**Background**

Public rehabilitation hospitals want patients with weak or paralysed legs to practise walking on the ward floor, with one therapist in place of three. They will buy by tender a powered stand-up walker, together with a four-axis gait training exoskeleton (powered hips and knees) that the patient wears inside it.

**Goals**

- Bring a seated patient to standing, then walk at up to 0.5 m/s.
- Fit patients 1.50 to 1.85 m tall, up to 100 kg, with hips up to 400 mm wide. One therapist changes the settings between patients.
- Carry 150 kg on the forearm support.
- Give one hour of walking per charge.
- Volume: 100 sets a year. Works cost: at most €15,000 a set.

**Constraints**

- Passes a 900 mm clear doorway, and is at most 1,300 mm long, to suit the ward lifts.
- At most 54 kg for the whole set.
- Runs on 25.2 V battery packs, for which the hospitals have chargers.
- Used on level indoor floors, and wiped with disinfectant after each patient.
- Meets IEC 60601-1 and IEC 80601-2-78. One fault must not leave a drive running, and one stop action must halt everything.
- With no power, staff must be able to seat the patient and wheel the set away.

The maker is a medium-sized medical equipment firm with its own welding, machining, sheet-metal, electronics and upholstery shops. Its regular suppliers cover castings, forgings, mouldings, extrusions, printed parts, formed plastics, gears, springs, plating and textiles.

---

**What the legs and arms ask for**

A passive leg of a 100 kg patient weighs about 16 kg. Held straight and 34° forward, with its centre 0.40 m below the hip, it asks 16 × 9.81 × 0.40 × sin 34° = 35 N·m. The machine's own leg, estimated at 4.6 kg, adds 10. So the hip needs about 45 N·m for part of each stride.

Landing on a knee bent 21° is harder. With 454 mm segments the knee stands 83 mm off the load line, and 981 N gives 81 N·m. I limit the joints to 60 N·m and let the forearms carry at least 260 N, plus the worn half's weight above the knee. This is why the walker and the worn half work as a pair.

Other cases: 150 kg (1,472 N) anywhere along the two pads, half on each, 500 N from the shins on a knee pad, and a 100 N side knock at the foot.

**Worn, not docked**

The exoskeleton could hang from the walker on a guide. That would steady it, but every rise of the pelvis would need another free axis, and the patient could not step out. I leave the two mechanically separate, joined by one breakaway lead and the patient's slack sling, which is unhooked before stepping out.

**Two columns and a leaning mast**

A single central column would take 736 × 0.27 = 199 N·m of twist whenever the patient lifts one arm. Two columns, 640 mm apart, turn that into unequal bending.

Each is a 28 × 5 mm S355 tube sliding in a 35 mm mast tube. With the full load at the pads' rear end, 557 mm from the lift's line, each column bends with 410 N·m: 229 MPa. Tilted back at full lift, it is about 480 N·m and 267 MPa. The facing edges of the two guides are then 205 mm apart, so the top bush takes about 2.6 kN, or 3 MPa on its 28 × 35 mm.

One 3,000 N actuator lifts the load and the arm rest, about 1,600 N. The rest is for the guides' friction, which sets where the lift ends. With the load at the pads' rear end, 820 N·m over 205 mm press bushes and piston rings with 4.0 kN each. At a friction of 0.15 and 0.10, which is still to be measured, that makes 1,000 N: the actuator pushes 2,600 N, or nearly 2,700, as its own push 52 mm ahead of the columns adds to their bending. On the way down the load still sinks by itself. Tilted back, friction is about 1,260 N against 1,450 N of weight along the guides, and lifting takes about 2,800 N. A tenth more friction is about all the lift can bear there, so it must be measured before a patient is lifted. A lift 100 mm higher would leave 105 mm between the guides and 1,950 N of friction, enough to stall the actuator, or to let the arm rest stick and then drop. The pads still rise to 1,235 mm, where the elbows of a 1.85 m patient in shoes are at about 1,200.

Two more actuators tilt the mast back by 25° to meet a seated patient. There they give 2 × 3,000 × 0.265 = 1,590 N·m, where the load at the pads' rear edge asks 1,220 and the mast itself about 100. All three lock themselves.

**Not tipping backwards**

At full tilt and lift the pads' rear edge comes to about 307 mm behind the wheel axle. Moving the wheels back would take weight off them while walking, and so grip. Flat steel stays carry a ball 344 mm behind the axle instead, 3 mm off the floor. With the full load at that edge each bears about 500 N; in use the lift sinks as the mast tilts, which keeps it lower. A patient may lean on one side, and put 2 × 500 = 1,000 N on one ball, or about 1,200 N if the balls hung 15 mm high. So the units have 22 mm balls and bear 130 kg, or 1,275 N, where 15 mm balls would bear 60 kg.

The stays are solid, and 27 mm high at the neck. The units' full 1,275 N bends them to about 165 MPa, and S355 breaks at 470 or more: 2.8 times as much, where IEC 60601-1 asks 2.5. With a neck of 19 mm it would be 325 MPa. The base rails, 35 × 2.5 mm tube, lack that margin: 1,000 N on one ball bends its rail with 545 N·m at the tilt bracket, 545 mm ahead. That is about 280 MPa, 1.7 times below breaking, before the wheel adds its share, so the rails need a larger section. The frame settles on the balls after half a degree. They end the set at 1,020 mm from the datum, inside the length limit, but they rule out ramps and raised sills.

**One joint module, four times**

Hip and knee share one module, so 400 a year are alike, which serves the cost aim. A three-stage planetary gearbox is cheaper but long, and everything inboard of the link takes room from the patient's hips. A flat strain wave set needs 14 mm, and the whole module reaches 67 mm inboard.

The motor gives 0.30 N·m; × 160 × 0.72 that is 34 N·m continuously, with 60 at the peak. At 4,800 rpm the joint turns at 180°/s. A 1 m stride in 2 s bends the knee 56° in 0.6 s, at most about 150°/s.

A crossed roller bearing, 35 × 60 × 10, carries the leg's sideways bending. A power-off brake holds 0.3 × 160 = 48 N·m before gear friction helps. After a stop a knee may ask 60: measurement must show that friction makes up the 12, or the brake must grow. Steel pins in arc slots end the travel. Housings are turned from 6061; hubs and thigh links are 7075.

**A leg that grows without moving the foot**

The thigh bar slides in a milled channel, from 345 to 490 mm. The shank is harder, because the knee module stands outside the leg and the foot belongs under it. A slanting telescope at 20° would shift each foot by 120 × sin 20° = 41 mm over its travel. So the shank link is joggled 62 mm inboard, and a straight strut slides on its parallel end, from 348 to 468 mm.

Milling the joggle from solid would waste most of a thick block. Bending 8 mm 5052 plate costs far less, and 5052 takes the bend where 7075 would risk cracking. The ankle is passive: a bronze-bushed pivot with a spring that lifts the forefoot.

**Hip torque ends at the back**

A hip's 60 N·m presses on the thigh cuff, 240 mm below, with 250 N. That acts 506 mm below the width slide, and twists it with 126 N·m. Three M8 at 17 kN hold 122 N·m by friction (0.15 × 17 kN × 48 mm of summed radii), and would slip in their 9 mm holes under the rest, so the joint needs two dowels. The slides are 10 × 46 mm in 7075. The 5 mm back plate is 7075 too: with both hips at the peak I estimate 250 MPa in it, still to be tested. It breaks at about 540, only 2.2 times as much, so it must be thicker.

The side knock, up to 1.1 m below the splay pivot on the tallest patient, asks 110 N·m. The lock screw, at 7 kN and 28 mm, holds 0.15 × 7 × 28 = 29 and slips to its stop; the clamp needs teeth.

**Covers without moulds**

At 100 sets, tooling for seventeen different covers and blocks would swamp the cost aim. Joint, thigh and back covers are printed in PA12 and painted, which leaves me free with bosses and notches. The two large equipment cases are vacuum formed, which asks for 4° of draft and bonded-in screw blocks. Frames are bent and welded tube; their brackets and plates are laser-cut.

**Bought parts**

Bought complete are the castors, hub motors with brakes, actuators, gear sets, servo drives, packs and pressure insoles. Each wheel gives 12 N·m, together 2 × 12 / 0.085 = 282 N, several times the rolling drag. At 340°/s a 170 mm wheel runs at 0.5 m/s.

**Stopping, and leads that stretch**

Each half has its own 25.2 V pack and two relays in series, each fed through its own contact in both stop buttons. Either button, or a pulled link lead, cuts all drives twice and closes the brakes.

The thigh's lead is a coil 490 mm long where the longest leg takes 305. The insole's lead bows behind the knee, so bending slackens it. The console's lead hangs in a bight for the lift.

**Building and servicing it**

The base is welded, reamed and coated. The mast's bores are reamed before its head is welded on, because with the head on they would be some 460 mm deep, beyond the reamer's reach. Stays go on first, since the wheels then stand in the way of their nuts; castors, wheels and knee pad follow, then mast, tilt actuators, arm rest and lift.

Joint modules are built aside, and go into the thigh links as units. The harness is riveted to the back plate before pack and board go on. In service a module comes out by six screws at the thigh link and nine at its output, once caps, drive covers and plugs are off.

**Check against the brief**

- Doorway: met; 794 mm over the hub caps, and about 825 with both castors' brake pedals turned outward.
- Length: met; about 1,160 mm with the mast upright and the handset on its handle. Getting over a lift's sill is missed, since the stays' balls hang only 3 mm off the floor. They must hang higher than the sill; how far the frame may then rock back has to be worked out.
- Mass: missed. The pieces add up to about 63 kg against 54; most of it is the steel walker, and larger columns, mast tubes and base rails will add to it. I see no cheap cure, and must ask the buyer whether a set on wheels may weigh more.
- Forearm load of 150 kg: missed on margin, and to be tested. Shared by both pads at their rear edge it stays below yield, but thinly: tilted back at full lift, the mast tubes have about 295 MPa of their 355. All of it on one pad would bend a column past yield. Columns, mast tubes and base rails need a larger section, not only a stronger steel, worked out for that case with the safety factor of IEC 60601-1; it adds mass.
- Speed: met; 0.5 m/s at the wheels, with margin at the knee.
- Stature: met for the links, since 1.50 to 1.85 m needs segments of about 368 to 455 mm. How harness and pads fit the tallest is to be tested, and how the pads suit the shortest, as they sink only to 1,035 mm where the elbows of a 1.50 m patient in shoes are at about 980. So is the change of settings by one therapist, which takes hand keys.
- Hip width: met between the modules, 450 mm at the widest. Wide patients must stand further back to clear the pads' rear ends; to be tested.
- Patient of 100 kg: missed until the sling is worked out, and then to be tested; the knees hold only while the forearms carry at least 260 N and the weight of the worn half above the knee. A slack sling on the top rail's two snap hooks must catch a patient whose arms slip; hooks, frame, tipping and the straps' way past the hip modules have to be worked out for it, with the weight of the worn half added.
- Sitting to standing: to be tested with patients, once the friction of the lift's guides is measured, and the forearms' share on leaving the seat is worked out for 60 N·m a knee.
- One hour per charge: to be tested. The worn pack's 144 Wh allows 36 W a joint, less what brakes and electronics draw; the walker's 252 Wh must feed wheels and actuators as long.
- 25.2 V: met by both packs. Whether the hospitals' chargers fit their 5.5 × 2.1 mm jacks must be asked of the buyer.
- Disinfectant: missed; the riveted fabric bands and straps soak it up. They need sealed faces and closures, or must come off for washing.
- Standards: to be tested, but IEC 60601-1 is missed until the columns, mast tubes, base rails and back plate have its margin. The gait pauses when a joint housing reaches 41 °C.
- Single fault and stop: designed in, to be tested.
- No power: designed in, to be tested. Knobs free the joint brakes, and levers free the wheels and lower the actuators, but staff must then turn each joint back through its 160:1 gear.
- Cost: not costed, so €15,000 isn't shown; all pieces must be priced before release. The shared module, bent shank and mould-free covers serve it.

The weak spots are the columns, mast tubes and base rails, the lift's thin reserve against friction, the level-floor stays and the mass.

The model that follows has neither the larger columns, mast tubes and base rails nor the higher balls yet, nor the patient's sling and what has to be worked out for it. It also lacks the thicker back plate, the slides' dowels, the toothed splay clamp and washable straps. They hold up its release, and so does the mass until the buyer has agreed to it.

design.py (build123d, millimetres) builds the pieces and their assembly, and ends with product, the parts list, where each made piece names the folder of its shop programs. Part 1 of 6:

FILE: design.py
"""Powered stand-up walker, with the four-axis gait training exoskeleton that stands in its open rear.

x runs rearward, y to the wearer's right, z up. Side -1 is the wearer's left.
"""
from functools import cache
from math import atan2, cos, degrees, dist, radians, sin, sqrt, tan

from build123d import *


SIDES = (-1, 1)
CUT = Mode.SUBTRACT
UP, DOWN, REAR, FRONT = (0, 0, 1), (0, 0, -1), (1, 0, 0), (-1, 0, 0)
FLIP = Rot(180, 0, 0)
UPRIGHT = Rot(90, 0, 0)  # a side view: its x runs rearward, its y up and its z to the left


def polar(radius, angle):
    return radius * cos(radians(angle)), radius * sin(radians(angle))


def circle_of(diameter, count, start=0):
    return [polar(diameter / 2, start + 360 * k / count) for k in range(count)]


def corners_of(x, y):
    return [(i * x, j * y) for i in SIDES for j in SIDES]


def above(points, z):
    """Places on a face at z that looks up."""
    return [Pos(x, y, z) for x, y in points]


def below(points, z):
    """Places on a face at z that looks down."""
    return [Pos(x, y, z) * FLIP for x, y in points]


def k_factor(radius, t):
    return 0.38 if radius <= t else 0.43 if radius <= 3 * t else 0.5


def allowance(angle, radius, t):
    return radians(abs(angle)) * (radius + k_factor(radius, t) * t)


def swung(bend, t):
    """Where a bend carries its flange. A bend is (point on its line, way to the flange, angle, inside radius)."""
    point, way, angle, radius = bend
    line, half, high = Pos(*point) * Rot(0, 0, way), allowance(angle, radius, t) / 2, t + radius if angle > 0 else -radius
    return line * Pos(-half, 0, high) * Rot(0, -angle, 0) * Pos(-half, 0, -high) * line.inverse()


# ---------------------------------------------------------------- standard sizes
PITCH = {2.5: 0.45, 3: 0.5, 4: 0.7, 5: 0.8, 6: 1, 8: 1.25, 12: 1.75}
CLEAR = {2.5: 2.7, 3: 3.4, 4: 4.5, 5: 5.5, 6: 6.6, 8: 9}
CAP_HEAD = {2.5: (4.5, 2), 3: (5.5, 2.5), 4: (7, 3), 5: (8.5, 4), 6: (10, 5), 8: (13, 6)}  # ISO 4762: across, key
BUTTON_HEAD = {3: (5.7, 1.65, 2), 4: (7.6, 2.2, 2.5), 5: (9.5, 2.75, 3), 6: (10.5, 3.3, 4), 8: (14, 4.4, 5)}  # ISO 7380: across, high, key
SUNK_KEY, SUNK = {3: 2, 4: 2.5, 5: 3, 6: 4, 8: 5}, 2.24  # ISO 10642: key, and head over thread
PAN_HEAD = {2.2: (4.2, 1.8), 4.2: (8, 3.4)}
LOCK_NUT = {4: (7, 3.2, 5), 6: (10, 5.2, 7), 8: (13, 6.8, 9.2), 12: (18, 10.8, 14.4)}  # ISO 10511: flats, hexagon's height, height
WASHER_T, SMALL_WASHER_T = 1.6, 0.8  # ISO 7089: M6 and M8, and M4
RIVET_HOLE, PUNCHED_HOLE, TAPPING_PILOT, CLINCH_HOLE, STANDOFF_HOLE = 4.2, 4, 3.2, 5.4, 4.2

# ---------------------------------------------------------------- walker: base
TUBE_D, TUBE_WALL = 35, 2.5
RAIL_Y, RAIL_Z, RAIL_FRONT, RAIL_REAR, HOOP_R = 320, 166, -8, 796, 70
RAIL_UNDER = RAIL_Z - TUBE_D / 2
HOOP_PATH = [(RAIL_REAR, -RAIL_Y, 0), (RAIL_FRONT, -RAIL_Y, 0), (RAIL_FRONT, RAIL_Y, 0), (RAIL_REAR, RAIL_Y, 0)]
CASTER_X, CASTER_Y = RAIL_FRONT + HOOP_R * (1 - sqrt(0.5)), RAIL_Y - HOOP_R * (1 - sqrt(0.5))
CASTER_D, CASTER_TRAIL, CASTER_H = 100, 32, 136
SOCKET_D, SOCKET_L = 20, 48
POST_X, POST_D, POST_WALL, POST_DROP, POST_HORN = 780, 30, 2, 96, 10
WHEEL_X, WHEEL_D, HUB_D, HUB_FACE = 654, 170, 98, 68
HUB_CAP_HOLES = circle_of(56, 2, 90)
PLATE_T, STAY_T, LUG_T = 6, 8, 10
STAY_HOLES = [(697, 80), (748, 80)]
BALL_D, BALL_SEAT, BALL_SEAT_L, BALL_Z = 22, 36, 19.7, 1.2  # press-in ball transfer unit, size 22
STAY_END, STAY_LOW, CUP_D, BALL_CLEAR = 975, 19, 45, 3
ROLLER_Z = BALL_CLEAR + BALL_D / 2 - BALL_Z
HUB_BRAKE_R, WHEEL_LEVER_Z = 34, 7
GUARD_D, GUARD_FRONT, GUARD_REAR, GUARD_Z, GUARD_R = 10, 232, 578, 28, 16
GUARD_PATH = [(GUARD_FRONT, 0, RAIL_UNDER), (GUARD_FRONT, 0, GUARD_Z), (GUARD_REAR, 0, GUARD_Z), (GUARD_REAR, 0, RAIL_UNDER)]
LOOP_D, LOOP_FRONT, LOOP_REAR, LOOP_Z, LOOP_R = 8, 314, 417, 63, 12
LOOP_PATH = [(LOOP_FRONT, 0, GUARD_Z + GUARD_D / 2), (LOOP_FRONT, 0, LOOP_Z), (LOOP_REAR, 0, LOOP_Z), (LOOP_REAR, 0, GUARD_Z + GUARD_D / 2)]
PEG_L = 34
PIN_D, PIN_HOLE, PIN_PLAY, CLIP_GROOVE, CLIP_WIDTH = 10, 10.05, 0.8, 8, 1.05  # the groove of a DIN 6799 size 8 clip
CLIP_AT = PIN_PLAY + (CLIP_WIDTH + 1) / 2
PIVOT, TILT_EYE = (132, 244), (428, 240)
BRACKET_T, BRACKET_GAP = 4, TUBE_D
BRACKET_W = BRACKET_GAP + 2 * BRACKET_T
MAST_BRACKET_X, MAST_WEB_H, WEB_FOOT = 92, 74.5, TUBE_D / 2
MAST_CHEEK = [(0, -18, 4), (66, -18, 4), (66, 28, 20), (54, 92, 12), (0, 92)]
TILT_BRACKET_X, TILT_WEB_H = 396, 42.5
TILT_CHEEK = [(0, -22, 10), (56, -22, 10), (56, 88, 16), (14, 88, 10), (0, 60)]
MAST_BOLTS, TILT_BOLTS = (110, 140), (424,)  # through cheeks and rail

# shin pad and its post
SHIN_BOX, SHIN_SLIDE, SHIN_WALL, SHIN_ANGLE = 30, 25, 2, 54
SHIN_KNEE_X, SHIN_POST_L, SHIN_REACH, SHIN_SLIDE_FROM, SHIN_HORN = 97, 200, 232, 70, 10
SHIN_PIN, SHIN_PIN_HOLE, SHIN_STEPS = 165, 8.2, (0, 25, 50)
SHIN_PLATE, SHIN_PLATE_T, SHIN_HOLES = (120, 60), 3, corners_of(48, 20)
SHIN_PAD, SHIN_PAD_T = (404, 150), 56
PLY_T, PAD_SKIRT, PAD_EDGE, PAD_PLAY, COVER_T = 12, 8, 12, 0.3, 1

# ---------------------------------------------------------------- walker: mast, in its own frame
MAST_LEAN, MAST_OFFSET, MAST_KNEE, MAST_TOP, MAST_R = 4, 52, 143, 585, 250
MAST = Pos(PIVOT[0], 0, PIVOT[1]) * Rot(0, MAST_LEAN, 0) * Pos(-MAST_OFFSET, 0, 0)
MAST_FOOT, MAST_FOOT_L = Pos(MAST_OFFSET, 0, 0) * Rot(0, -degrees(atan2(MAST_OFFSET, MAST_KNEE)), 0), 30
MAST_PATH = [tuple((MAST_FOOT * Pos(0, 0, MAST_FOOT_L)).position), (0, 0, MAST_KNEE), (0, 0, MAST_TOP)]
GUIDE_TOP = 650  # a mast ends in a guide bush of its own tube, butt-welded on and ground flush once the reamer has been down
BUSH_L, BUSH_FLANGE, PISTON_FLANGE, PISTON_PIN = 35, 1, 2, 12
GUIDE_SCREWS = [Pos(0, s * TUBE_D / 2, 435) * Rot(-90 * s, 0, 0) for s in SIDES]  # their tips keep the piston in the mast
MAST_BORE = TUBE_D - 2 * TUBE_WALL  # EN 10305-1 tube, sized with a reamer after welding
RING_T, RING_W, RING_ROOM, PISTON_D = 2.5, 15, 15.2, MAST_BORE - 0.3  # PTFE guide rings in ISO 10766 housings
PIVOT_BUSH_D, EYE_W = 14, BRACKET_GAP - 1
CROSS_D, CROSS_WALL, CROSS_Z, CROSS_HORN = TUBE_D, 3, (220, 376, 608), 10  # the lift's full 3,000 N bend it to about 110 MPa
CASE_TUBE_D, CASE_TUBE_WALL, CASE_TUBE_HORN = 22, 1.5, 14
TILT_LUG, LIFT_X, LIFT_LOW, LIFT_HIGH = (60, 338), -52, 212, 807
TILT_TOP = (MAST * Pos(TILT_LUG[0], 0, TILT_LUG[1])).position
TILT_LENGTH, TILT_TUBE = dist(TILT_EYE, (TILT_TOP.X, TILT_TOP.Z)), 288
LIFT_LENGTH, LIFT_TUBE = LIFT_HIGH - LIFT_LOW, 452
ROD_D, LUG_R = 25, 13
RELEASE_SEAT = Pos(-22, 0, 92) * Rot(0, -90, 0)  # the lowering lever, on the back of an actuator's gear case
TIE_X, TIE_Z, TIE_W, TIE_REACH, TIE_SPREAD = 520, 196, 4.8, 22.2, 12
LOOM_TIE_X, CROSS_TIES_AT = 250, ((-150, 20), (-250, -15))  # on the cross tube: y, and degrees below its front
TILT_RANGE, LIFT_RANGE = (-MAST_LEAN, 25 - MAST_LEAN), (-110, 90)

# equipment cases: x across, y up, z forward
CASE_W, CASE_H, CASE_R, CASE_SIDE, CASE_DEEP, CASE_WALL = 260, 230, 52, 44, 82, 2.7
CASE_DRAFT, CASE_BEVEL, CASE_BLEND, CASE_GAP = 4, 31, 10, 0.3
CASE_Y, CASE_Z, CASE_PLATE_T = 152, 480, 2
CASE_BLOCKS = corners_of(119, 45)
CASE_BOLTS = [(x, z - CASE_Z) for z in CROSS_Z[1:] for x in (-72, 72)]
CASE_GROMMET, GROMMET_HOLE = (0, -82), 16
SWITCH_AT, JACK_AT, PANEL_HOLE, JACK_HOLE = (14, 62), (50, 58), 16.2, 8.2
PLUG_X, PLUG_Z, PLUG_HOLE, STOP_PLUG_X = (-8, 14, 36, 58), 26, 12.2, -10
PACK_HOLES = [(x, y - 12) for x, y in corners_of(86, 40)]
MAIN_BOARD, MAIN_BOARD_AT, MAIN_BOARD_HOLES = (170, 110), (0, 12), [(x, s * 49) for x in (-79, 0, 79) for s in SIDES]
MAIN_SOCKETS = {"wheels": (-60, -44), "supply": (-36, -44), "handset": (-16, -44), "right tilt": (18, -44), "left tilt": (40, -44), "lift": (62, -44),
                "console": (-14, 46)}
BOARD_T, STANDOFF_L = 1.6, 10
APRON_W, APRON_Y, APRON_H, APRON_DEEP, BOSS_H = 236, -172, 106, 44, 16
APRON_HOLES = [(x, y + APRON_Y) for x, y in corners_of(108, 43)]
LOOM_Z, LOOM_GROMMET = 16, 11
WHEEL_DRIVE_HOLES = [(x, y + APRON_Y) for x, y in corners_of(68, 25)]

# arm rest
# The columns are cold-drawn tube. They are welded to the open U of the top rail in a jig, and the U springs to the mast's spacing.
SLIDE_D, SLIDE_WALL, TOP_WALL, SLIDE_R, SLIDE_FOOT, SLIDE_END = 28, 5, 3, 80, 320, 350
TOP_Z, TOP_FRONT, TOP_REAR, TOP_Y, TOP_R = 849, -95, 428, RAIL_Y - SLIDE_D, 120
MAST_BORE_L = round(MAST_TOP - SLIDE_FOOT - LIFT_RANGE[0] + RING_ROOM + PISTON_FLANGE) + 5  # ends 5 under the lowest piston
SLIDE_PATH = [(0, 0, SLIDE_FOOT), (0, 0, TOP_Z), (SLIDE_END, 0, TOP_Z)]
TOP_PATH = [(TOP_REAR, -TOP_Y, 0), (TOP_FRONT, -TOP_Y, 0), (TOP_FRONT, TOP_Y, 0), (TOP_REAR, TOP_Y, 0)]
HANDLE_D, HANDLE_WALL, HANDLE_Y, HANDLE_REACH, HANDLE_R, HANDLE_DROOP = 16, 2, 120, 100, 32, 17
HANDLE = Pos(TOP_FRONT, 0, 0) * Rot(0, -90 - HANDLE_DROOP, 0)
HANDLE_PATH = [(0, -HANDLE_Y, 7), (0, -HANDLE_Y, HANDLE_REACH), (0, HANDLE_Y, HANDLE_REACH), (0, HANDLE_Y, 7)]
HOOK_X, HOOK_WIRE, HOOK_DROP, HOOK_HALF, HOOK_R = 345, 8, 26, 23, 16
HOOK_PATH = [(-HOOK_HALF, 0, 0), (-HOOK_HALF, 0, -HOOK_DROP), (HOOK_HALF, 0, -HOOK_DROP), (HOOK_HALF, 0, 0)]
TAB_T, TAB_Z, TAB_HOLES = 4, TOP_Z + SLIDE_D / 2, [(28, 0), (60, 0)]
TABS, FRONT_SCREWS = [(140, TOP_Y, -90), (355, TOP_Y, -90)], [(-67, 150), (-35, 150)]  # x, y and heading on the right side
PAD_Z, PAD_T, PAD_FRONT, PAD_REAR, PAD_BELLY, PAD_IN, PAD_OUT, PAD_GAP = TAB_Z + TAB_T, 34, -122, 505, 50, 205, 335, 98
PAD_FLARE, PAD_TIP_IN = 380, 260  # the pad's rear ends turn out, past the hip covers
GRIP_AT, GRIP_H, GRIP_HOLE = (-3, 142), 104, 26
CONSOLE_REAR, CONSOLE_HOLES, STOP_Y = -12, [(x, y) for x in (-66, -26) for y in (-80, 80)], 36
CONSOLE_CABLE, CONSOLE_GROMMET, JOYSTICK_AT = (-60, 60), 20, (-30, 56)
KEYPAD, KEYPAD_AT, KEYPAD_TAIL, KEY_PITCH = (56, 90), (-60, -22), 23, (22, 28)
CONSOLE_BOARD, CONSOLE_BOARD_HOLES = (70, 96), corners_of(30, 43)  # lies under the keypad
CONSOLE_SOCKETS = {"stop": (-30, 24), "walker": (-15, 41), "link": (10, 41), "joystick": (26, 24), "keypad": (KEYPAD_TAIL, 0)}
CONSOLE_PEGS = [(CONSOLE_SOCKETS[name][0] + dx, CONSOLE_SOCKETS[name][1] + 1.7)
                for name, dx in (("walker", -2.35), ("walker", 2.35), ("link", -5.35), ("link", 5.35))]  # the pegs of Micro-Fit 3.0 headers
LINK_CLIPS_AT = [(x, 255) for x in (70, 235, 400)]
HANDSET_Y = 76

# ---------------------------------------------------------------- exoskeleton: joint module; z runs inboard from the thigh link
MODULE_D, MOTOR_D, EYE_D, EYE_T, EYE_RIM = 76, 70, 80, 4, 2
EYE_BORE, EYE_RELIEF, EYE_STEP, PILOT_PLAY, DOWEL_D, WINDING_D = 47, 50, 0.5, 0.1, 4, 48.5
CROSS_ROLLER = (35, 60, 10)  # CRBH 3510
ROTOR_BEARING = (12, 21, 5)  # 6801
SPLINE_D, SPLINE_Z, SPLINE_END, SPLIT_Z = 70, 20.5, 26.5, 25  # flat strain wave set, size 20
HUB_Z, HUB_END, FLEX_BOSS, HUB_PILOT, FLEX_PILOT = -4.8, 12.5, 15.5, 12, 16
# The housing's screws clamp the circular spline, and the eye's the bearing's outer ring (10 +0/-0.075): neither joint closes on the housing.
SPLIT_GAP, EYE_GAP, PRELOAD_GAP = 0.15, 0.12, 0.6
STATOR_D, STATOR_BORE, STATOR_Z, STATOR_END, STACK_L = 50, 38, 29.8, 46.2, 8  # frameless motor, size 50 x 8
ROTOR_D, ROTOR_SEAT, ROTOR_Z, ROTOR_END, COLLAR_END = 37, 30, 32.1, 42, 43
WEB_Z, WEB_BOSS, FRONT_BEARING_Z, REAR_BEARING_Z, BRAKE_Z = 29, 26, 28, 49.5, 48.5
SHIELD_Z, SHIELD_END, MAGNET_Z, SHAFT_END, LID_END = 55.5, 59.5, 54.5, 57, 67
CAM_SEAT, CAM_FLAT, BRAKE_SEAT, BRAKE_FLAT, SHAFT_Z, CAM_END, SHAFT_BORE = 11, 4.8, 14.5, 6.5, 18, 26.3, 6.8
STEM_D, STEM_SEAT, STEM_Z, STEM_SHOULDER = 6, 5, 7, 15
LEAD_SLOT, LEAD_SLOT_Z, MOTOR_LEAD_Z, BRAKE_LEAD_Z = 8, 41, 45, 51
MOTOR_LEAD_D, THIN_LEAD_D, BUS_LEAD_D, SOLE_LEAD_D = 5.5, 2.5, 6, 3
RELEASE_SLOT, RELEASE_SLOT_Z, RELEASE_Z, RELEASE_STEM = 6, 48, 51, 3.5  # the brake's hand release
BRAKE_RELEASE = Pos(-MOTOR_D / 2 - 0.5, 0, RELEASE_Z) * Rot(0, -90, 0)
SPIGOT_Z, BRAKE_D, BRAKE_GAP, BRAKE_PLATE_T = 53, 46, 0.1, 0.8
CODE_DISC_D, CODE_TRACK_R, CODE_DISC_T = 25, 11, 0.5
SHIELD_SCREWS, CASE_DOWEL, CASE_DOWEL_HOLE = circle_of(60, 2, 150), (0, 31), 3.1
EYE_HOLES, CASE_SCREWS = circle_of(68, 6), circle_of(62, 12, 15)
HUB_HOLES, HUB_DOWEL, HUB_DOWEL_D = circle_of(24, 9), (-14.5, 0), 3  # the flexspline's pattern serves the link too
DOWEL_SLOT_W, DOWEL_FLOAT = HUB_DOWEL_D + 0.02, 0.3
LID_HOLES, SENSOR_HOLES, BRAKE_HOLES = circle_of(62, 2, 60), circle_of(38, 2, 90), circle_of(36, 2, 45)
SENSOR_D = 46
OUT_Z, OUT_T, OUT_EYE = -13, 8, 70  # the output link's outer face, thickness and eye
STOP_R, STOP_D, STOP_SEAT, STOP_NOSE = 25, 6, 10, 4.5
HIP_RANGE, KNEE_RANGE, ANKLE_RANGE, SPLAY_RANGE, WIDTH_RANGE = (-20, 100), (-5, 100), (-15, 20), (-3, 4), (-10, 60)
CAP_WIDTH, CAP_CORNER, CAP_Z, CAP_FACE = 92, 18, -18, -22.5
CAP_HOLES, BEZEL_HOLES = circle_of(48, 2, 90), circle_of(88, 3)
HIP_CAP_HOLES = [(y, x) for x, y in CAP_HOLES]

# links: x along the link, z inboard
THIGH, THIGH_TRAVEL, THIGH_W, THIGH_END, THIGH_BACK = 345, 145, 44, 230, 12
BAR_W, BAR_END, BAR_BACK = 30, 300, 4
THIGH_CLAMP, CLAMP_T = [(200, 0), (220, 0)], 3
THIGH_COVER_ROWS = [(54, 25, -12), (78, 29, -16), (102, 30, -17), (126, 29, -16), (149, 27, -14), (172, 25, -12)]  # x, half width, crown
THIGH_COVER_HOLES = [(x, y) for x in (80, 140) for y in (-18.5, 18.5)]
HIP_DRIVE_X, KNEE_DRIVE_X, DRIVE_HOLES, DRIVE_CASE_HOLES = 129, 79, [(-19, 0), (19, 0)], [(-28, 12), (28, -12)]
DRIVE, BUS_Z, PLUG_H = (30, 30, 14), 7, 8
# A drive's plugs: the nose's width, height and reach, and the body's size. No nose enters the socket of another
BUS_NOSE, BUS_PLUG = (13, 6, 5), (16, 10, 18)
MOTOR_NOSE, MOTOR_PLUG = (18, 5.5, 7), (20, 9, PLUG_H)
BRAKE_NOSE, BRAKE_PLUG = (7, 7, 3), (10, 9, PLUG_H)
SENSOR_NOSE, SENSOR_PLUG = (20, 3, 3), (22, 6, PLUG_H)
BUS_SEATS = [Pos(0, s * DRIVE[1] / 2, BUS_Z) * Rot(-90 * s, 0, 0) for s in SIDES]
MOTOR_SEAT, BRAKE_PLUG_SEAT, SENSOR_SEAT = above([(3, 0), (3, -10), (3, 9)], DRIVE[2])
BUS_END, DRIVE_LEAD_Z = DRIVE[1] / 2 + BUS_PLUG[2], DRIVE[2] + PLUG_H / 2
COIL_R, COIL_TURNS = 20, 3  # the coiled lead from hip to knee
SOLE_COIL, SOLE_COIL_R, SOLE_COIL_TURNS, SOLE_COIL_PITCH = (116, 43, 46), 10, 7, 6  # the coiled lead down the shank
BLOCK_L, BLOCK_W, BLOCK_END = 66, 54, 60
BLOCK_HOLES, CUFF_HOLES = [(x, y) for x in (63, 104) for y in (-21, 21)], [(83, 0), (103, 0)]
SADDLE_FROM, SADDLE_END, SADDLE_W, SADDLE_LIP, SADDLE_SCREWS = 134, 208, 60, 3, [(152, 0), (176, 0)]
BARREL_D, BARREL_L, BARREL_Z = 8, 20, 10
# A cuff is a shallow shell beside the leg, 150 (thigh) or 124 (calf) across inside its liner; a padded band and a hook strap close round the rest.
# As drawn they hold a girth of 440 and 370, and their laps take 80 more or less.
THIGH_CUFF_X, THIGH_CUFF_Z, THIGH_CUFF_R, THIGH_CUFF_H = 105, 149, 85, 60
SHANK_CUFF_X, SHANK_CUFF_Z, SHANK_CUFF_R, SHANK_CUFF_H = 176, 138, 72, 90
CUFF_RIVETS, CUFF_STRIP, CUFF_STRIP_T = (-12, 12), (46, 14), 2
THIGH_LIMB, SHANK_LIMB = (143, 130), (123, 108)  # inside the band: fore and aft, and across
RIVET_SET = 0.2  # the rivets draw a clamp strip or buckle so far into its band
CUFF_WALL, CUFF_ARC, LINER_T, BAND_T, BAND_FROM, BAND_LEAD, BAND_R, LAP_GAP, CUFF_RIVET_ANGLE = 4, 100, 6, 3, 28, 3, 20, 0.1, 38
THIGH_CUFF_SCREWS = above(CUFF_HOLES, THIGH_CUFF_Z - THIGH_CUFF_R + CUFF_WALL)
SHANK_CUFF_SCREWS = [Rot(0, 0, angle) * Pos(SHANK_CUFF_R - CUFF_WALL, 0, z) * Rot(0, -90, 0) for angle, z in corners_of(18, 22)]
# The thigh's band hangs low in front only. Behind, its strap lies 80 above the knee's axis, where the calf clears it at 100 degrees
THIGH_BAND_W, THIGH_STRAP_W, SHANK_STRAP_W, BUCKLE_T = 100, 50, 38, 3
BAND_DROP = (THIGH_BAND_W - THIGH_STRAP_W) / 2
THIGH_BAND_HOLES = [s * (BAND_DROP + z) for s in SIDES for z in CUFF_RIVETS]  # a pair for each leg
# The shank link is joggled inboard, and its end lies parallel to the leg. The straight strut slides on that end, so the foot keeps its track.
SLANT, SHANK_END, SHANK_TRAVEL = 20, 292, 120  # knee to ankle 348 to 468, for wearers up to 1.90 m
SHANK_BENDS, SHANK_SCREWS = [((50, 0), 180, SLANT, 12), ((231, 0), 0, -SLANT, 12)], [(250, 0), (280, 0)]
SHANK_EYE = swung(SHANK_BENDS[0], OUT_T)
SLANTED = Pos(0, 0, OUT_Z) * SHANK_EYE.inverse()  # the link's outer face between its bends
LAP = SLANTED * swung(SHANK_BENDS[1], OUT_T)  # and below them
KEY_W, KEY_H, KEY_ENDS, KEY_FLANGE_W, KEY_FLANGE_T = 12, 7.5, [(245, 0), (285, 0)], 22, 4.5
STRUT_T, STRUT_W, STRUT_FROM, STRUT_ANKLE, ARM_HOLES = OUT_T, 34, 109, 359, [(269, 28), (285, 28)]
STRUT = LAP * Pos(0, 0, OUT_T)
ANKLE = STRUT * Pos(STRUT_ANKLE, 0, STRUT_T)  # on the strut's inner face
LINK_CLIP_X, STRUT_CLIP_X = 84, 333
ANKLE_Z, ANKLE_GAP, ANKLE_PIN_D, ANKLE_SPIGOT, ANKLE_BUSH_D, ANKLE_EYE, ANKLE_WASHER_T = 88, 1.2, 18, 12, 22, 38, 4.5
ANKLE_STOP_R = 44  # 100 N m on the stop is 2.3 kN, and 130 MPa in its slot
ANKLE_BUSH_L = STRUT_T + 0.3  # the bush, and not the rolled plate, sets the end play
SPRING_ARM_T, SPRING_TIP, SPRING_D, SPRING_WIRE, SPOOL_L, SPOOL_D = 4, (307, 116), 11, 1.5, 14, 6
SPOOL_SCREW = 3
SPRING_COILS, SPRING_FREE = 54, 100

# foot: x rearward from the ankle, y inboard from the outer bend
FOOT_T, FOOT_TOE, FOOT_HEEL, FOOT_W, SOLE_T = 4, -195, 70, 116, 5
ANKLE_PIN_END = ANKLE_GAP + FOOT_T - 0.3
FOOT_BENDS = [((0, FOOT_W), 90, 90, FOOT_T), ((0, 0), -90, 90, FOOT_T)]
FOOT_SIDE = allowance(90, FOOT_T, FOOT_T) / 2 - 2 * FOOT_T  # the outer flange's outer face
FOOT_HALF = FOOT_W / 2 - FOOT_SIDE - FOOT_T  # from the middle to either flange
TOE_RIVET, INSTEP_RIVET, HEEL_RIVET, FOOT_SPOOL = (-140, 20), (-72, 20), (12, 36), (-44, 36)
WEB_T, WEB_W, FOOT_WEB_W, STRAP_RIVETS, FOOT_STRIP, FOOT_STRIP_T = 2, 25, 30, (-6, 6), (28, 12), 1
FOOT_RIVETS = [(x + d, z) for x, z in (TOE_RIVET, INSTEP_RIVET) for d in STRAP_RIVETS] + [(HEEL_RIVET[0], HEEL_RIVET[1] + d) for d in STRAP_RIVETS]
WEB_Y = FOOT_HALF - WEB_T / 2
TOE_ARCH, INSTEP_ARCH = (38, 28), (64, 46)  # height over the rivets, and corner radius

HIP_POSE, KNEE_POSE = {-1: 3, 1: 18}, {-1: 6, 1: 21}
HIP_X, LINK_Y = 709, 232
HIP_Z = ANKLE_Z + THIGH * cos(radians(HIP_POSE[-1])) + ANKLE.position.X * cos(radians(HIP_POSE[-1] - KNEE_POSE[-1]))

# pelvis side: x rearward and y up from the hip axis, z outboard
ARM_IN, ARM_OUT, KNUCKLE_X, KNUCKLE_FRONT, SPLAY_PIVOT, SPLAY_LOCK = -3, -OUT_Z, -56, -82, 120, 92
ARM_MID, ARM_FLOOR, SPLAY_BORE, SPLAY_HOLE = (ARM_IN + ARM_OUT) / 2, ARM_IN + 4, 6.1, 9.5
BRACKET_CORNERS = [(22, 0), (21, 50, 30), (-14, 132, 10), (KNUCKLE_X, 132, 2), (KNUCKLE_X, 78, 4), (-22, 50, 14), (-22, 0)]
ARM_CORNERS = [(KNUCKLE_X, 80, 2), (KNUCKLE_X, 142, 6), (-38, 142, 4), (-36, 166, 20), (30, 236, 20), (30, 292, 10), (2, 292, 10),
               (-36, 228, 30), (KNUCKLE_FRONT, 158, 30), (KNUCKLE_FRONT, 80, 2)]
ARM_COVER_CORNERS = [(-58, 70, 9), (-58, 135, 3), (-33, 135, 9), (-31, 164, 20), (37, 233, 26), (35, 306, 16), (3, 306, 16),
                     (-42, 231, 36), (-95, 156, 36), (-92, 70, 14)]
ARM_BOLT, ARM_BOLT_L = 8, 25
ARM_BOLTS, COVER_KNOB, COVER_STUDS = [(-8, 255), (20, 255), (14, 278)], (-13, 206), [(-70, 106), (-70, 135)]
COVER_SEAM, COVER_PANEL = ((-50, 240), (44, 222)), ((-62, 166), (-42, 190))
COVER_HOLLOWS = [((-60, 166), (-39, 189), 30), ((2, 238), (16, 274), 26)]  # ends and width; 2.5 of wall stays round the knob's recess
ARM_CLIP, CLIP_FOOT = (-46, 182), 1.6
CLIP_HEIGHT = CLIP_FOOT + BUS_LEAD_D / 2
SLIDER_T, SLIDER_H, SLIDER_UP, SLIDER_R, SLIDER_END, WIDTH_SCREWS, WIDTH_SLOT_W = 10, 46, 266, 80, 20, (97, 122), 7.2

# waist and back
WAIST_FRONT, WAIST_BACK, WAIST_Y, WAIST_Z, WAIST_H, WAIST_T = 548, 805, 178, 1025, 100, 5
WAIST_IN = WAIST_BACK - WAIST_T / 2
WAIST_PATH = [(WAIST_FRONT, -50), (WAIST_FRONT, WAIST_Y), (WAIST_IN, WAIST_Y), (WAIST_IN, -WAIST_Y), (WAIST_FRONT - WAIST_T - WEB_T, -WAIST_Y),
              (WAIST_FRONT - WAIST_T - WEB_T, 50)]
WAIST_R, WAIST_RIVETS = [120, 92, 92, 120], [(y, 1003 + z) for y, z in corners_of(75, 9)]
BACK = Location(Plane((WAIST_BACK, 0, 0), x_dir=(0, 1, 0), z_dir=REAR))  # x to the right, y up, z rearward
BACK_T, BACK_W, BACK_LOW, BACK_HIGH, BACK_DEEP, BACK_LEAN = 5, 170, 934, 1158, 60, 18
BACK_BEND = ((0, 1172), 90, -BACK_LEAN, 30)
YOKE, YOKE_Z, YOKE_W, YOKE_H, SPINE_W, BACK_PAD_T = BACK * swung(BACK_BEND, BACK_T), 1310, 356, 52, 110, 4
SPINE_Z = 1200  # the plate keeps its full width past the bend
YOKE_RIVETS = [(y, YOKE_Z + z) for y, z in corners_of(105, 13)]
# Two cushions cover the back plate's body side, with 10 of foam over every screw and rivet
LUMBAR_W, LUMBAR_LOW, LUMBAR_HIGH, LUMBAR_T, YOKE_CUSHION_W, YOKE_CUSHION_T, CUSHION_EDGE = 184, 928, 1170, 20, 264, 15, 6
BACK_PAD_LOW, HEAD_ROOM, SCREW_RELIEF, RIVET_RELIEF = BACK_BEND[0][1] + 12, 4.5, 12, 20
BEAM_Z, BEAM_L, BEAM_H, BEAM_FLOOR, BEAM_T = HIP_Z + SLIDER_UP, 270, SLIDER_H + 8, 10, 16
BEAM_HOLES, BACK_CASE_HOLES = corners_of(50, 11), [(x, z) for x in (-74, 74) for z in (BACK_LOW + 11, BACK_HIGH - 11)]
BACK_PACK_Z, BACK_PACK_X = 982, 73
POWER_BOARD, POWER_BOARD_Z, POWER_BOARD_HOLES = (126, 70), 1114, corners_of(58, 30)
POWER_SOCKETS = {"left leg": (-48, 0), "right leg": (48, 0), "supply": (-12, -26), "stop": (-4, 27), "link": (20, 27)}
BACK_STOP, BACK_SWITCH, BACK_JACK, BACK_LINK = (0, 1076), (-24, 1046), (45, 1046), (1131, 38)
LEG_LEAD_Z, LEG_GROMMET, LEG_NOTCH = 27, 8, 6.2  # a leg's lead is laid in through the notch, and a split grommet holds it there
SLIDER_X = WAIST_BACK + BACK_T + BEAM_FLOOR + SLIDER_T / 2 - HIP_X
SLIDER_Y = LINK_Y + ARM_IN - SLIDER_T / 2
SLIDER_PATH = [(-20, -SLIDER_Y), (SLIDER_X, -SLIDER_Y), (SLIDER_X, -SLIDER_END)]
STRAP_Y, STRAP_W, STRAP_T, CHEST_X, CHEST_Z, SHOULDER_Z = 155, 38, 4, 540, 1326, 1456


def on_back(z, ahead):
    """The point (x, z) that lies so far ahead of the leaning back plate."""
    root = (YOKE * Pos(0, YOKE_Z, -ahead)).position
    return root.X - (z - root.Z) * tan(radians(BACK_LEAN)), z


# A shoulder strap is sewn to the back pad above, and ends in a ladder lock; the tail is sewn to the pad, and is drawn down through the lock.
STRAP_AHEAD, TAIL_AHEAD, LOCK_Z = BACK_PAD_T + STRAP_T / 2, BACK_PAD_T + WEB_T / 2, 1228
STRAP_PATH = [on_back(1303, STRAP_AHEAD), on_back(SHOULDER_Z, STRAP_AHEAD), (CHEST_X, SHOULDER_Z), (CHEST_X, 1200), on_back(1130, STRAP_AHEAD + WEB_T),
              on_back(1236, STRAP_AHEAD + WEB_T)]
STRAP_R = [70, 90, 80, 35]
TAIL_PATH, TAIL_R = [on_back(1301, TAIL_AHEAD), on_back(1190, TAIL_AHEAD), (852, 1040), (982, 962)], 80
BUCKLE_L = 44
CHEST_L = STRAP_Y + STRAP_W / 2 - BUCKLE_L / 2


def along_x(points, x):
    return [(px + x, py) for px, py in points]


def splay_taps(hand):
    return [([Pos(KNUCKLE_X, y, hand * ARM_MID) * Rot(0, -90, 0) for y in (SPLAY_PIVOT, SPLAY_LOCK)], 6, 16)]


# Tapped holes, piece by piece: mouths, size, depth of thread.
TAPPED = {
    "Caster socket": [(below([(0, 0)], 0), 12, 24)],
    "Grip post": [(below([(0, 0)], 0), 8, 22)],
    "Mast tube": [(GUIDE_SCREWS, 4, TUBE_WALL + 0.5)],
    "Hub motor shell": [(above(HUB_CAP_HOLES, HUB_FACE), 3, 7)],
    "Gear housing": [(below(EYE_HOLES, EYE_GAP), 4, 9.5), (above(CASE_SCREWS, SPLINE_Z), 3, 7)],
    "Motor housing": [(above(SHIELD_SCREWS, SHIELD_Z), 3, 8)],
    "Output hub": [(above(HUB_HOLES, HUB_END), 4, HUB_END - HUB_Z)],
    "End shield": [(above(LID_HOLES, SHIELD_END), 3, SHIELD_END - SHIELD_Z), (above(SENSOR_HOLES, SHIELD_END), 2.5, SHIELD_END - MAGNET_Z)],
    "Brake magnet": [(above(BRAKE_HOLES, MAGNET_Z), 3, MAGNET_Z - BRAKE_Z)],
    "Upper thigh link": [(above(THIGH_CLAMP, THIGH_BACK), 5, THIGH_BACK - BAR_BACK), (below(THIGH_COVER_HOLES, -EYE_T), 3, 7.5),
                         (above(along_x(DRIVE_HOLES + DRIVE_CASE_HOLES, HIP_DRIVE_X), THIGH_BACK), 3, THIGH_BACK - BAR_BACK)],
    "Lower thigh link": [(above(along_x(DRIVE_HOLES, KNEE_DRIVE_X), BAR_BACK), 3, BAR_BACK + EYE_T)],
    "Shank link": [([SHANK_EYE * at for at in above(CAP_HOLES, OUT_T)], 3, OUT_T)],
    "Shank key": [(below(SHANK_SCREWS, -KEY_H), 6, KEY_H + KEY_FLANGE_T)],
    "Ankle strut": [(above(ARM_HOLES, STRUT_T), 4, STRUT_T)],
    "Ankle pin": [(above([(0, 0)], ANKLE_PIN_END), 6, ANKLE_PIN_END + STRUT_T + 3)],
    "Spring spool": [(below([(0, 0)], 0), SPOOL_SCREW, 8)],
    "Left hip bracket": [(above(HIP_CAP_HOLES, ARM_OUT), 3, OUT_T), *splay_taps(1)],
    "Right hip bracket": [(below(HIP_CAP_HOLES, -ARM_OUT), 3, OUT_T), *splay_taps(-1)],
    "Left pelvis arm": [(above(ARM_BOLTS, ARM_OUT), ARM_BOLT, ARM_OUT - ARM_IN), (above([COVER_KNOB, *COVER_STUDS], ARM_OUT), 5, 9)],
    "Right pelvis arm": [(below(ARM_BOLTS, -ARM_OUT), ARM_BOLT, ARM_OUT - ARM_IN), (below([COVER_KNOB, *COVER_STUDS], -ARM_OUT), 5, 9)],
    "Back beam": [(above(BEAM_HOLES, BEAM_FLOOR), 4, BEAM_FLOOR), (above([(s * x, 0) for s in SIDES for x in WIDTH_SCREWS], BEAM_FLOOR), 6, BEAM_FLOOR)],
    "Back plate": [(above([(s * BACK_PACK_X, BACK_PACK_Z) for s in SIDES], BACK_T), 4, BACK_T)],
}


# ---------------------------------------------------------------- sketches and features
def corner_at(sketch, x, y):
    return sketch.vertices().sort_by_distance((x, y, 0))[0]


def outline(*corners):
    """A closed sketch through corners (x, y) or (x, y, radius)."""
    with BuildSketch() as shape:
        Polygon(*[c[:2] for c in corners], align=None)
        for x, y, radius in (c for c in corners if len(c) == 3):
            fillet(corner_at(shape, x, y), radius)
    return shape.sketch


def half_section(*corners):
    """The half section of a round piece, through corners (r, z) or (r, z, chamfer)."""
    with BuildSketch(Plane.XZ) as shape:
        Polygon(*[c[:2] for c in corners], align=None)
        for r, z, length in (c for c in corners if len(c) == 3):
            chamfer(corner_at(shape, r, z), length)
    return shape.sketch


def oblong(width, height, radius=0, at=(0, 0)):
    with BuildSketch() as shape, Locations(at):
        RectangleRounded(width, height, radius) if radius else Rectangle(width, height)
    return shape.sketch


def circles(diameter, points=((0, 0),), bore=0):
    with BuildSketch() as shape, Locations(*points):
        Circle(diameter / 2)
        if bore:
            Circle(bore / 2, mode=CUT)
    return shape.sketch


def flatted(diameter, flat):
    """A D: a circle with one flat, so far from its centre."""
    with BuildSketch() as shape:
        Circle(diameter / 2)
        with Locations((flat + diameter / 2, 0)):
            Rectangle(diameter, diameter, mode=CUT)
    return shape.sketch


def hexagon(flats):
    with BuildSketch() as shape:
        RegularPolygon(flats / 2, 6, major_radius=False)
    return shape.sketch


def slot(start, end, width):
    with BuildSketch() as shape:
        SlotCenterPoint(((start[0] + end[0]) / 2, (start[1] + end[1]) / 2), end, width)
    return shape.sketch


def arc_slot(centre, radius, start, sweep_angle, width):
    with BuildSketch() as shape:
        with BuildLine(mode=Mode.PRIVATE):
            arc = CenterArc(centre, radius, start, sweep_angle)
        SlotArc(arc, width)
    return shape.sketch


def shield_shape(inset):
    """The joint caps' rounded triangle of constant width, with a corner on +x."""
    side, corner = CAP_WIDTH - 2 * CAP_CORNER, CAP_CORNER - inset
    with BuildSketch() as shape:
        with BuildLine():
            for angle in (0, 120, 240):
                CenterArc(polar(side / sqrt(3), angle), corner, angle - 30, 60)
                CenterArc(polar(side / sqrt(3), angle), side + corner, angle + 150, 60)
        make_face()
    return shape.sketch


def boss(sketch, start, end, plane=Plane.XY, mode=Mode.ADD):
    """Extrudes a sketch between two levels over a plane."""
    return extrude(plane.offset(start) * sketch, end - start, dir=plane.z_dir, mode=mode)


def pocket(sketch, start, end, plane=Plane.XY):
    return boss(sketch, start, end, plane, CUT)


def rim_at(part, z):
    return part.edges().filter_by_position(Axis.Z, z - 0.01, z + 0.01)


def drill(mouths, diameter, depth):
    with Locations(*mouths):
        Cylinder(diameter / 2, depth, align=(Align.CENTER, Align.CENTER, Align.MAX), mode=CUT)


def countersink(mouths, size, depth):
    drill(mouths, CLEAR[size], depth)
    with Locations(*mouths):
        Cone(size / 2, SUNK * size / 2, (SUNK - 1) * size / 2, align=(Align.CENTER, Align.CENTER, Align.MAX), mode=CUT)


def drill_blind(mouths, diameter, depth):
    drill(mouths, diameter, depth)
    with Locations(*[m * Pos(0, 0, -depth) for m in mouths]):
        Cone(0, diameter / 2, diameter / 2 * tan(radians(20)), align=(Align.CENTER, Align.CENTER, Align.MAX), mode=CUT)


def tap(part, name):
    """The piece's tapped holes; a blind one is drilled three pitches deeper than its thread."""
    for mouths, size, depth in TAPPED[name]:
        if part.part.solid().is_inside((mouths[0] * Pos(0, 0, -depth - 4 * PITCH[size] - 1)).position):
            drill_blind(mouths, size - PITCH[size], depth + 3 * PITCH[size])
        drill(mouths, size, depth)


def bend_tube(points, radius, diameter, wall=0):
    with BuildLine() as centre:
        FilletPolyline(*points, radius=radius)
    start = Plane(points[0], z_dir=Vector(points[1]) - Vector(points[0]))
    sweep(start * circles(diameter, bore=wall and diameter - 2 * wall), centre.wire())


def bend_strip(points, radius, width, t):
    """A strip that stands on edge along a line in the x-y plane."""
    with BuildLine() as centre:
        FilletPolyline(*points, radius=radius)
    start = Plane(points[0], x_dir=UP, z_dir=Vector(points[1]) - Vector(points[0]))
    sweep(start * oblong(width, t), centre.wire())


def strip_path(start, heading, bends, end):
    """Corners and radii of a strip. Each bend is (straight before it, radius, angle); a straight of length end follows the last."""
    points, setback = [start], 0
    for straight, radius, angle in [*bends, (end, 0, 0)]:
        before, setback = setback, radius * tan(radians(abs(angle) / 2))
        dx, dy = polar(before + straight + setback, heading)
        points.append((points[-1][0] + dx, points[-1][1] + dy))
        heading += angle
    return points, [radius for _, radius, _ in bends]


def fold(flat, t, bends):
    """Sheet metal: the flat, with each flange folded up from the face that stays flat."""
    base = Solid.extrude(flat.face(), (0, 0, t))
    for bend in bends:
        point, way, angle, radius = bend
        line, half = Pos(*point) * Rot(0, 0, way), allowance(angle, radius, t) / 2
        start, end = (Plane(line * Pos(x, 0, 0) * Rot(0, 90, 0)) for x in (-half, half))
        add([swung(bend, t) * flange for flange in split(base, end, Keep.TOP, mode=Mode.PRIVATE).solids()])
        base = split(base, start, Keep.BOTTOM, mode=Mode.PRIVATE).solid()
        hinge = Axis((-half, 0, t + radius if angle > 0 else -radius), (0, -angle, 0)).located(line)
        add([Solid.revolve(f, abs(angle), hinge) for f in base.faces().filter_by(start) if start.contains(f.center(), 1e-4)])
    add(base)


def wrap(radius, t, height, start, arc, mode=Mode.ADD):
    """Part of a hoop about z, outward from radius."""
    revolve(Rot(0, 0, start) * (Plane.XZ * oblong(t, height, at=(radius + t / 2, 0))), Axis.Z, arc, mode=mode)


def rounded_box(size, at, radius):
    with BuildPart() as block:
        with Locations(at):
            Box(*size)
        fillet(block.edges(), radius)
    return block.part


# ---------------------------------------------------------------- walker: base
def make_base_hoop():
    with BuildPart() as hoop:
        bend_tube(HOOP_PATH, HOOP_R, TUBE_D, TUBE_WALL)
        drill(above([(CASTER_X, s * CASTER_Y) for s in SIDES], TUBE_D), SOCKET_D, 2 * TUBE_D)
        pocket(circles(CLEAR[6], [(x, 0) for x in MAST_BOLTS + TILT_BOLTS]), -RAIL_Y - TUBE_D, RAIL_Y + TUBE_D, Plane.XZ)
    return hoop.part


def make_caster_socket():
    """Takes the caster's M12 stem."""
    r = SOCKET_D / 2 - 0.05
    with BuildPart() as socket:
        revolve(half_section((0, 0), (r, 0, 0.5), (r, SOCKET_L, 1), (0, SOCKET_L)))
        tap(socket, "Caster socket")
    return socket.part


def make_rear_post():
    with BuildPart() as post:
        boss(circles(POST_D, bore=POST_D - 2 * POST_WALL), POST_HORN, POST_DROP, Plane.YZ)
        Cylinder(TUBE_D / 2, 2 * POST_D, mode=CUT)
    return post.part


def axle_shape(play):
    """The hub motor's axle: 12 across, with flats 10 apart."""
    with BuildSketch() as shape:
        Circle(6 + play)
        Rectangle(10 + 2 * play, 14, mode=Mode.INTERSECT)
    return shape.sketch


def make_axle_plate():
    rear = POST_X - POST_D / 2
    with BuildPart() as plate:
        boss(outline((WHEEL_X - 34, RAIL_UNDER), (WHEEL_X - 22, 62, 16), (rear, 62, 4), (rear, RAIL_UNDER - 8), (rear - 8, RAIL_UNDER)), 0, PLATE_T)
        pocket(Pos(WHEEL_X, WHEEL_D / 2) * axle_shape(0.12), 0, PLATE_T)
        pocket(oblong(64, 32, 10, (716, 116)), 0, PLATE_T)
        drill(above(STAY_HOLES, PLATE_T), CLEAR[8], PLATE_T)
    return plate.part


def stay_flat():
    return outline((684, 94, 8), (684, STAY_LOW, 40), (STAY_END, STAY_LOW), (STAY_END, 33), (875, 46, 30), (840, 64, 30), (761, 64, 4), (761, 94, 8))


def make_left_anti_tip_stay():
    with BuildPart() as stay:
        boss(stay_flat(), 0, STAY_T)
        countersink(below(STAY_HOLES, 0), 8, STAY_T)  # flush on the side of the wearer's heel
    return stay.part


def make_right_anti_tip_stay():
    with BuildPart() as stay:
        mirror(make_left_anti_tip_stay(), Plane.XY.offset(STAY_T / 2))
    return stay.part


def make_roller_cup():
    seat, floor = BALL_SEAT / 2 + 0.06, BALL_SEAT_L + 0.5
    with BuildPart() as cup:
        revolve(half_section((seat, 0, 0.5), (CUP_D / 2, 0, 0.5), (CUP_D / 2, 21), (19, 25), (19, 29, 1), (4, 29, 0.5), (4, floor), (seat, floor)))
    return cup.part


def make_side_guard():
    with BuildPart() as guard:
        bend_tube(GUARD_PATH, GUARD_R, GUARD_D)
    return guard.part


def make_guard_loop():
    with BuildPart() as loop:
        bend_tube(LOOP_PATH, LOOP_R, LOOP_D)
    return loop.part


def make_guard_peg():
    with BuildPart() as peg:
        boss(circles(GUARD_D), 0, PEG_L)
    return peg.part


def square_tube(size, start, end):
    boss(oblong(size, size, 2 * SHIN_WALL), start, end, Plane.YZ)
    pocket(oblong(size - 2 * SHIN_WALL, size - 2 * SHIN_WALL, SHIN_WALL), start, end, Plane.YZ)


def mitre(x, angle, keep):
    split(bisect_by=Plane((x, 0, 0), z_dir=(cos(radians(angle)), 0, sin(radians(angle)))), keep=keep)


def make_shin_stub():
    with BuildPart() as stub:
        square_tube(SHIN_BOX, SHIN_HORN, SHIN_KNEE_X - RAIL_FRONT + SHIN_BOX)
        mitre(SHIN_KNEE_X - RAIL_FRONT, SHIN_ANGLE / 2, Keep.BOTTOM)
        pocket(circles(TUBE_D), -SHIN_BOX, SHIN_BOX, Plane.XZ)
    return stub.part


def make_shin_post():
    with BuildPart() as post:
        square_tube(SHIN_BOX, -SHIN_BOX, SHIN_POST_L)
        mitre(0, -SHIN_ANGLE / 2, Keep.TOP)
        drill(above([(SHIN_PIN, 0)], SHIN_BOX / 2), SHIN_PIN_HOLE, SHIN_BOX)
    return post.part

def make_shin_slide():
    with BuildPart() as slide:
        square_tube(SHIN_SLIDE, SHIN_SLIDE_FROM, SHIN_REACH + SHIN_SLIDE)
        mitre(SHIN_REACH, -SHIN_ANGLE, Keep.BOTTOM)
        drill(above([(SHIN_PIN - step, 0) for step in SHIN_STEPS], SHIN_SLIDE / 2), SHIN_PIN_HOLE, SHIN_SLIDE)
    return slide.part


def make_shin_plate():
    with BuildPart() as plate:
        boss(oblong(*SHIN_PLATE, 4), 0, SHIN_PLATE_T)
        drill(above(SHIN_HOLES, SHIN_PLATE_T), CLEAR[4], SHIN_PLATE_T)
    return plate.part


def shin_shape(inset):
    return oblong(*(size - 2 * inset for size in SHIN_PAD), 16 - inset)


def make_shin_board():
    with BuildPart() as board:
        boss(shin_shape(PAD_SKIRT), 0, PLY_T)
        drill(above(SHIN_HOLES, PLY_T), TAPPING_PILOT, PLY_T)
    return board.part


def cushion_form(plan, high, inset):
    """An upholstered pad, so far inside its cover."""
    with BuildPart() as form:
        boss(plan(inset), 0, high - inset)
        fillet(rim_at(form, high - inset), PAD_EDGE + COVER_T - inset)
    return form.part


def make_shin_cushion():
    with BuildPart() as cushion:
        add(cushion_form(shin_shape, SHIN_PAD_T, COVER_T))
        pocket(shin_shape(PAD_SKIRT - PAD_PLAY), 0, PLY_T)
    return cushion.part


def make_shin_cover():  # vinyl leather, whose hem is stapled under the board
    with BuildPart() as cover:
        add(cushion_form(shin_shape, SHIN_PAD_T, 0))
        add(cushion_form(shin_shape, SHIN_PAD_T, COVER_T), mode=CUT)
    return cover.part


def cheek(corners, front, eye, bolts):
    """One side of a bracket that is bolted astride the rail, and then welded. The pins' holes are reamed in line across the welded base."""
    boss(outline(*corners), 0, BRACKET_T)
    drill(above([(eye[0] - front, eye[1] - RAIL_Z)], BRACKET_T), PIN_HOLE, BRACKET_T)
    drill(above([(x - front, 0) for x in bolts], BRACKET_T), CLEAR[6], BRACKET_T)


def make_mast_cheek():
    with BuildPart() as plate:
        cheek(MAST_CHEEK, MAST_BRACKET_X, PIVOT, MAST_BOLTS)
    return plate.part


def make_tilt_cheek():
    with BuildPart() as plate:
        cheek(TILT_CHEEK, TILT_BRACKET_X, TILT_EYE, TILT_BOLTS)
    return plate.part


def make_mast_web():
    with BuildPart() as web:
        boss(oblong(BRACKET_GAP, MAST_WEB_H, at=(0, WEB_FOOT + MAST_WEB_H / 2)), 0, BRACKET_T)
    return web.part


def make_tilt_web():
    with BuildPart() as web:
        boss(oblong(BRACKET_GAP, TILT_WEB_H, at=(0, WEB_FOOT + TILT_WEB_H / 2)), 0, BRACKET_T)
    return web.part


def make_hub_cap():
    with BuildPart() as cap:
        revolve(half_section((0, 0), (41, 0), (41, 5, 2), (34, 5), (33, 3), (0, 3)))
        boss(slot((-27, 0), (27, 0), 9), 3, 6)
        countersink(above(HUB_CAP_HOLES, 3), 3, 3)
    return cap.part


def clevis_section(grip):
    """A headed pin with a groove for its clip."""
    r, root, groove = PIN_D / 2 - 0.025, CLIP_GROOVE / 2, grip + PIN_PLAY
    return half_section((0, 3), (8, 3, 0.8), (8, 0), (r, 0), (r, -groove), (root, -groove), (root, -groove - CLIP_WIDTH), (r, -groove - CLIP_WIDTH),
                        (r, -groove - 4, 0.8), (0, -groove - 4))


def make_long_pin():
    with BuildPart() as pin:
        revolve(clevis_section(BRACKET_W))
    return pin.part


def make_short_pin():
    with BuildPart() as pin:
        revolve(clevis_section(ROD_D))
    return pin.part


# ---------------------------------------------------------------- walker: mast
def make_mast_tube():
    with BuildPart() as tube:
        bend_tube(MAST_PATH, MAST_R, TUBE_D, TUBE_WALL)
        tap(tube, "Mast tube")
    return tube.part


def make_mast_foot():
    spigot = TUBE_D / 2 - TUBE_WALL - 0.2
    with BuildPart() as foot:
        revolve(half_section((0, -15), (15, -15, 3), (15, 20), (TUBE_D / 2, 25), (TUBE_D / 2, MAST_FOOT_L), (spigot, MAST_FOOT_L),
                             (spigot, MAST_FOOT_L + 12, 1), (0, MAST_FOOT_L + 12)))
        pocket(circles(PIVOT_BUSH_D), -TUBE_D, TUBE_D, Plane.XZ)
    return foot.part


def make_pivot_bush():
    bore, seat = PIN_D / 2, PIVOT_BUSH_D / 2 + 0.02
    with BuildPart() as bush:
        revolve(half_section((bore, 0, 0.4), (seat, 0, 0.5), (seat, EYE_W, 0.5), (bore, EYE_W, 0.4)))
    return bush.part


def coped_tube(diameter, wall, horn):
    """Lies between the two mast tubes."""
    boss(circles(diameter, bore=diameter - 2 * wall), horn - RAIL_Y, RAIL_Y - horn, Plane.YZ)
    drill(above([(s * RAIL_Y, 0) for s in SIDES], diameter), TUBE_D, 2 * diameter)


def make_cross_tube():
    """Carries the lift actuator."""
    with BuildPart() as tube:
        coped_tube(CROSS_D, CROSS_WALL, CROSS_HORN)
    return tube.part


def make_case_tube():
    """A cross tube with holes for the cases' back plates."""
    with BuildPart() as tube:
        coped_tube(CASE_TUBE_D, CASE_TUBE_WALL, CASE_TUBE_HORN)
        pocket(circles(CLEAR[4], [(s * CASE_Y + x, 0) for s in SIDES for x, _ in CASE_BOLTS[:2]]), -CASE_TUBE_D, CASE_TUBE_D, Plane.XZ)
    return tube.part


def lug_shape(root, half_width, reach):
    with BuildSketch() as shape:
        Polygon((root, -half_width), (reach, -LUG_R), (reach, LUG_R), (root, half_width), align=None)
        with Locations((reach, 0)):
            Circle(LUG_R)
            Circle(PIN_HOLE / 2, mode=CUT)
    return shape.sketch


def make_tilt_lug():
    with BuildPart() as lug:
        boss(lug_shape(TUBE_D / 2, 20, TILT_LUG[0]), 0, LUG_T)
    return lug.part


def make_lower_lift_lug():
    with BuildPart() as lug:
        boss(lug_shape(1, 24, dist((0, CROSS_Z[0]), (LIFT_X, LIFT_LOW))), 0, LUG_T)
        pocket(circles(CROSS_D + 0.1), 0, LUG_T)
    return lug.part
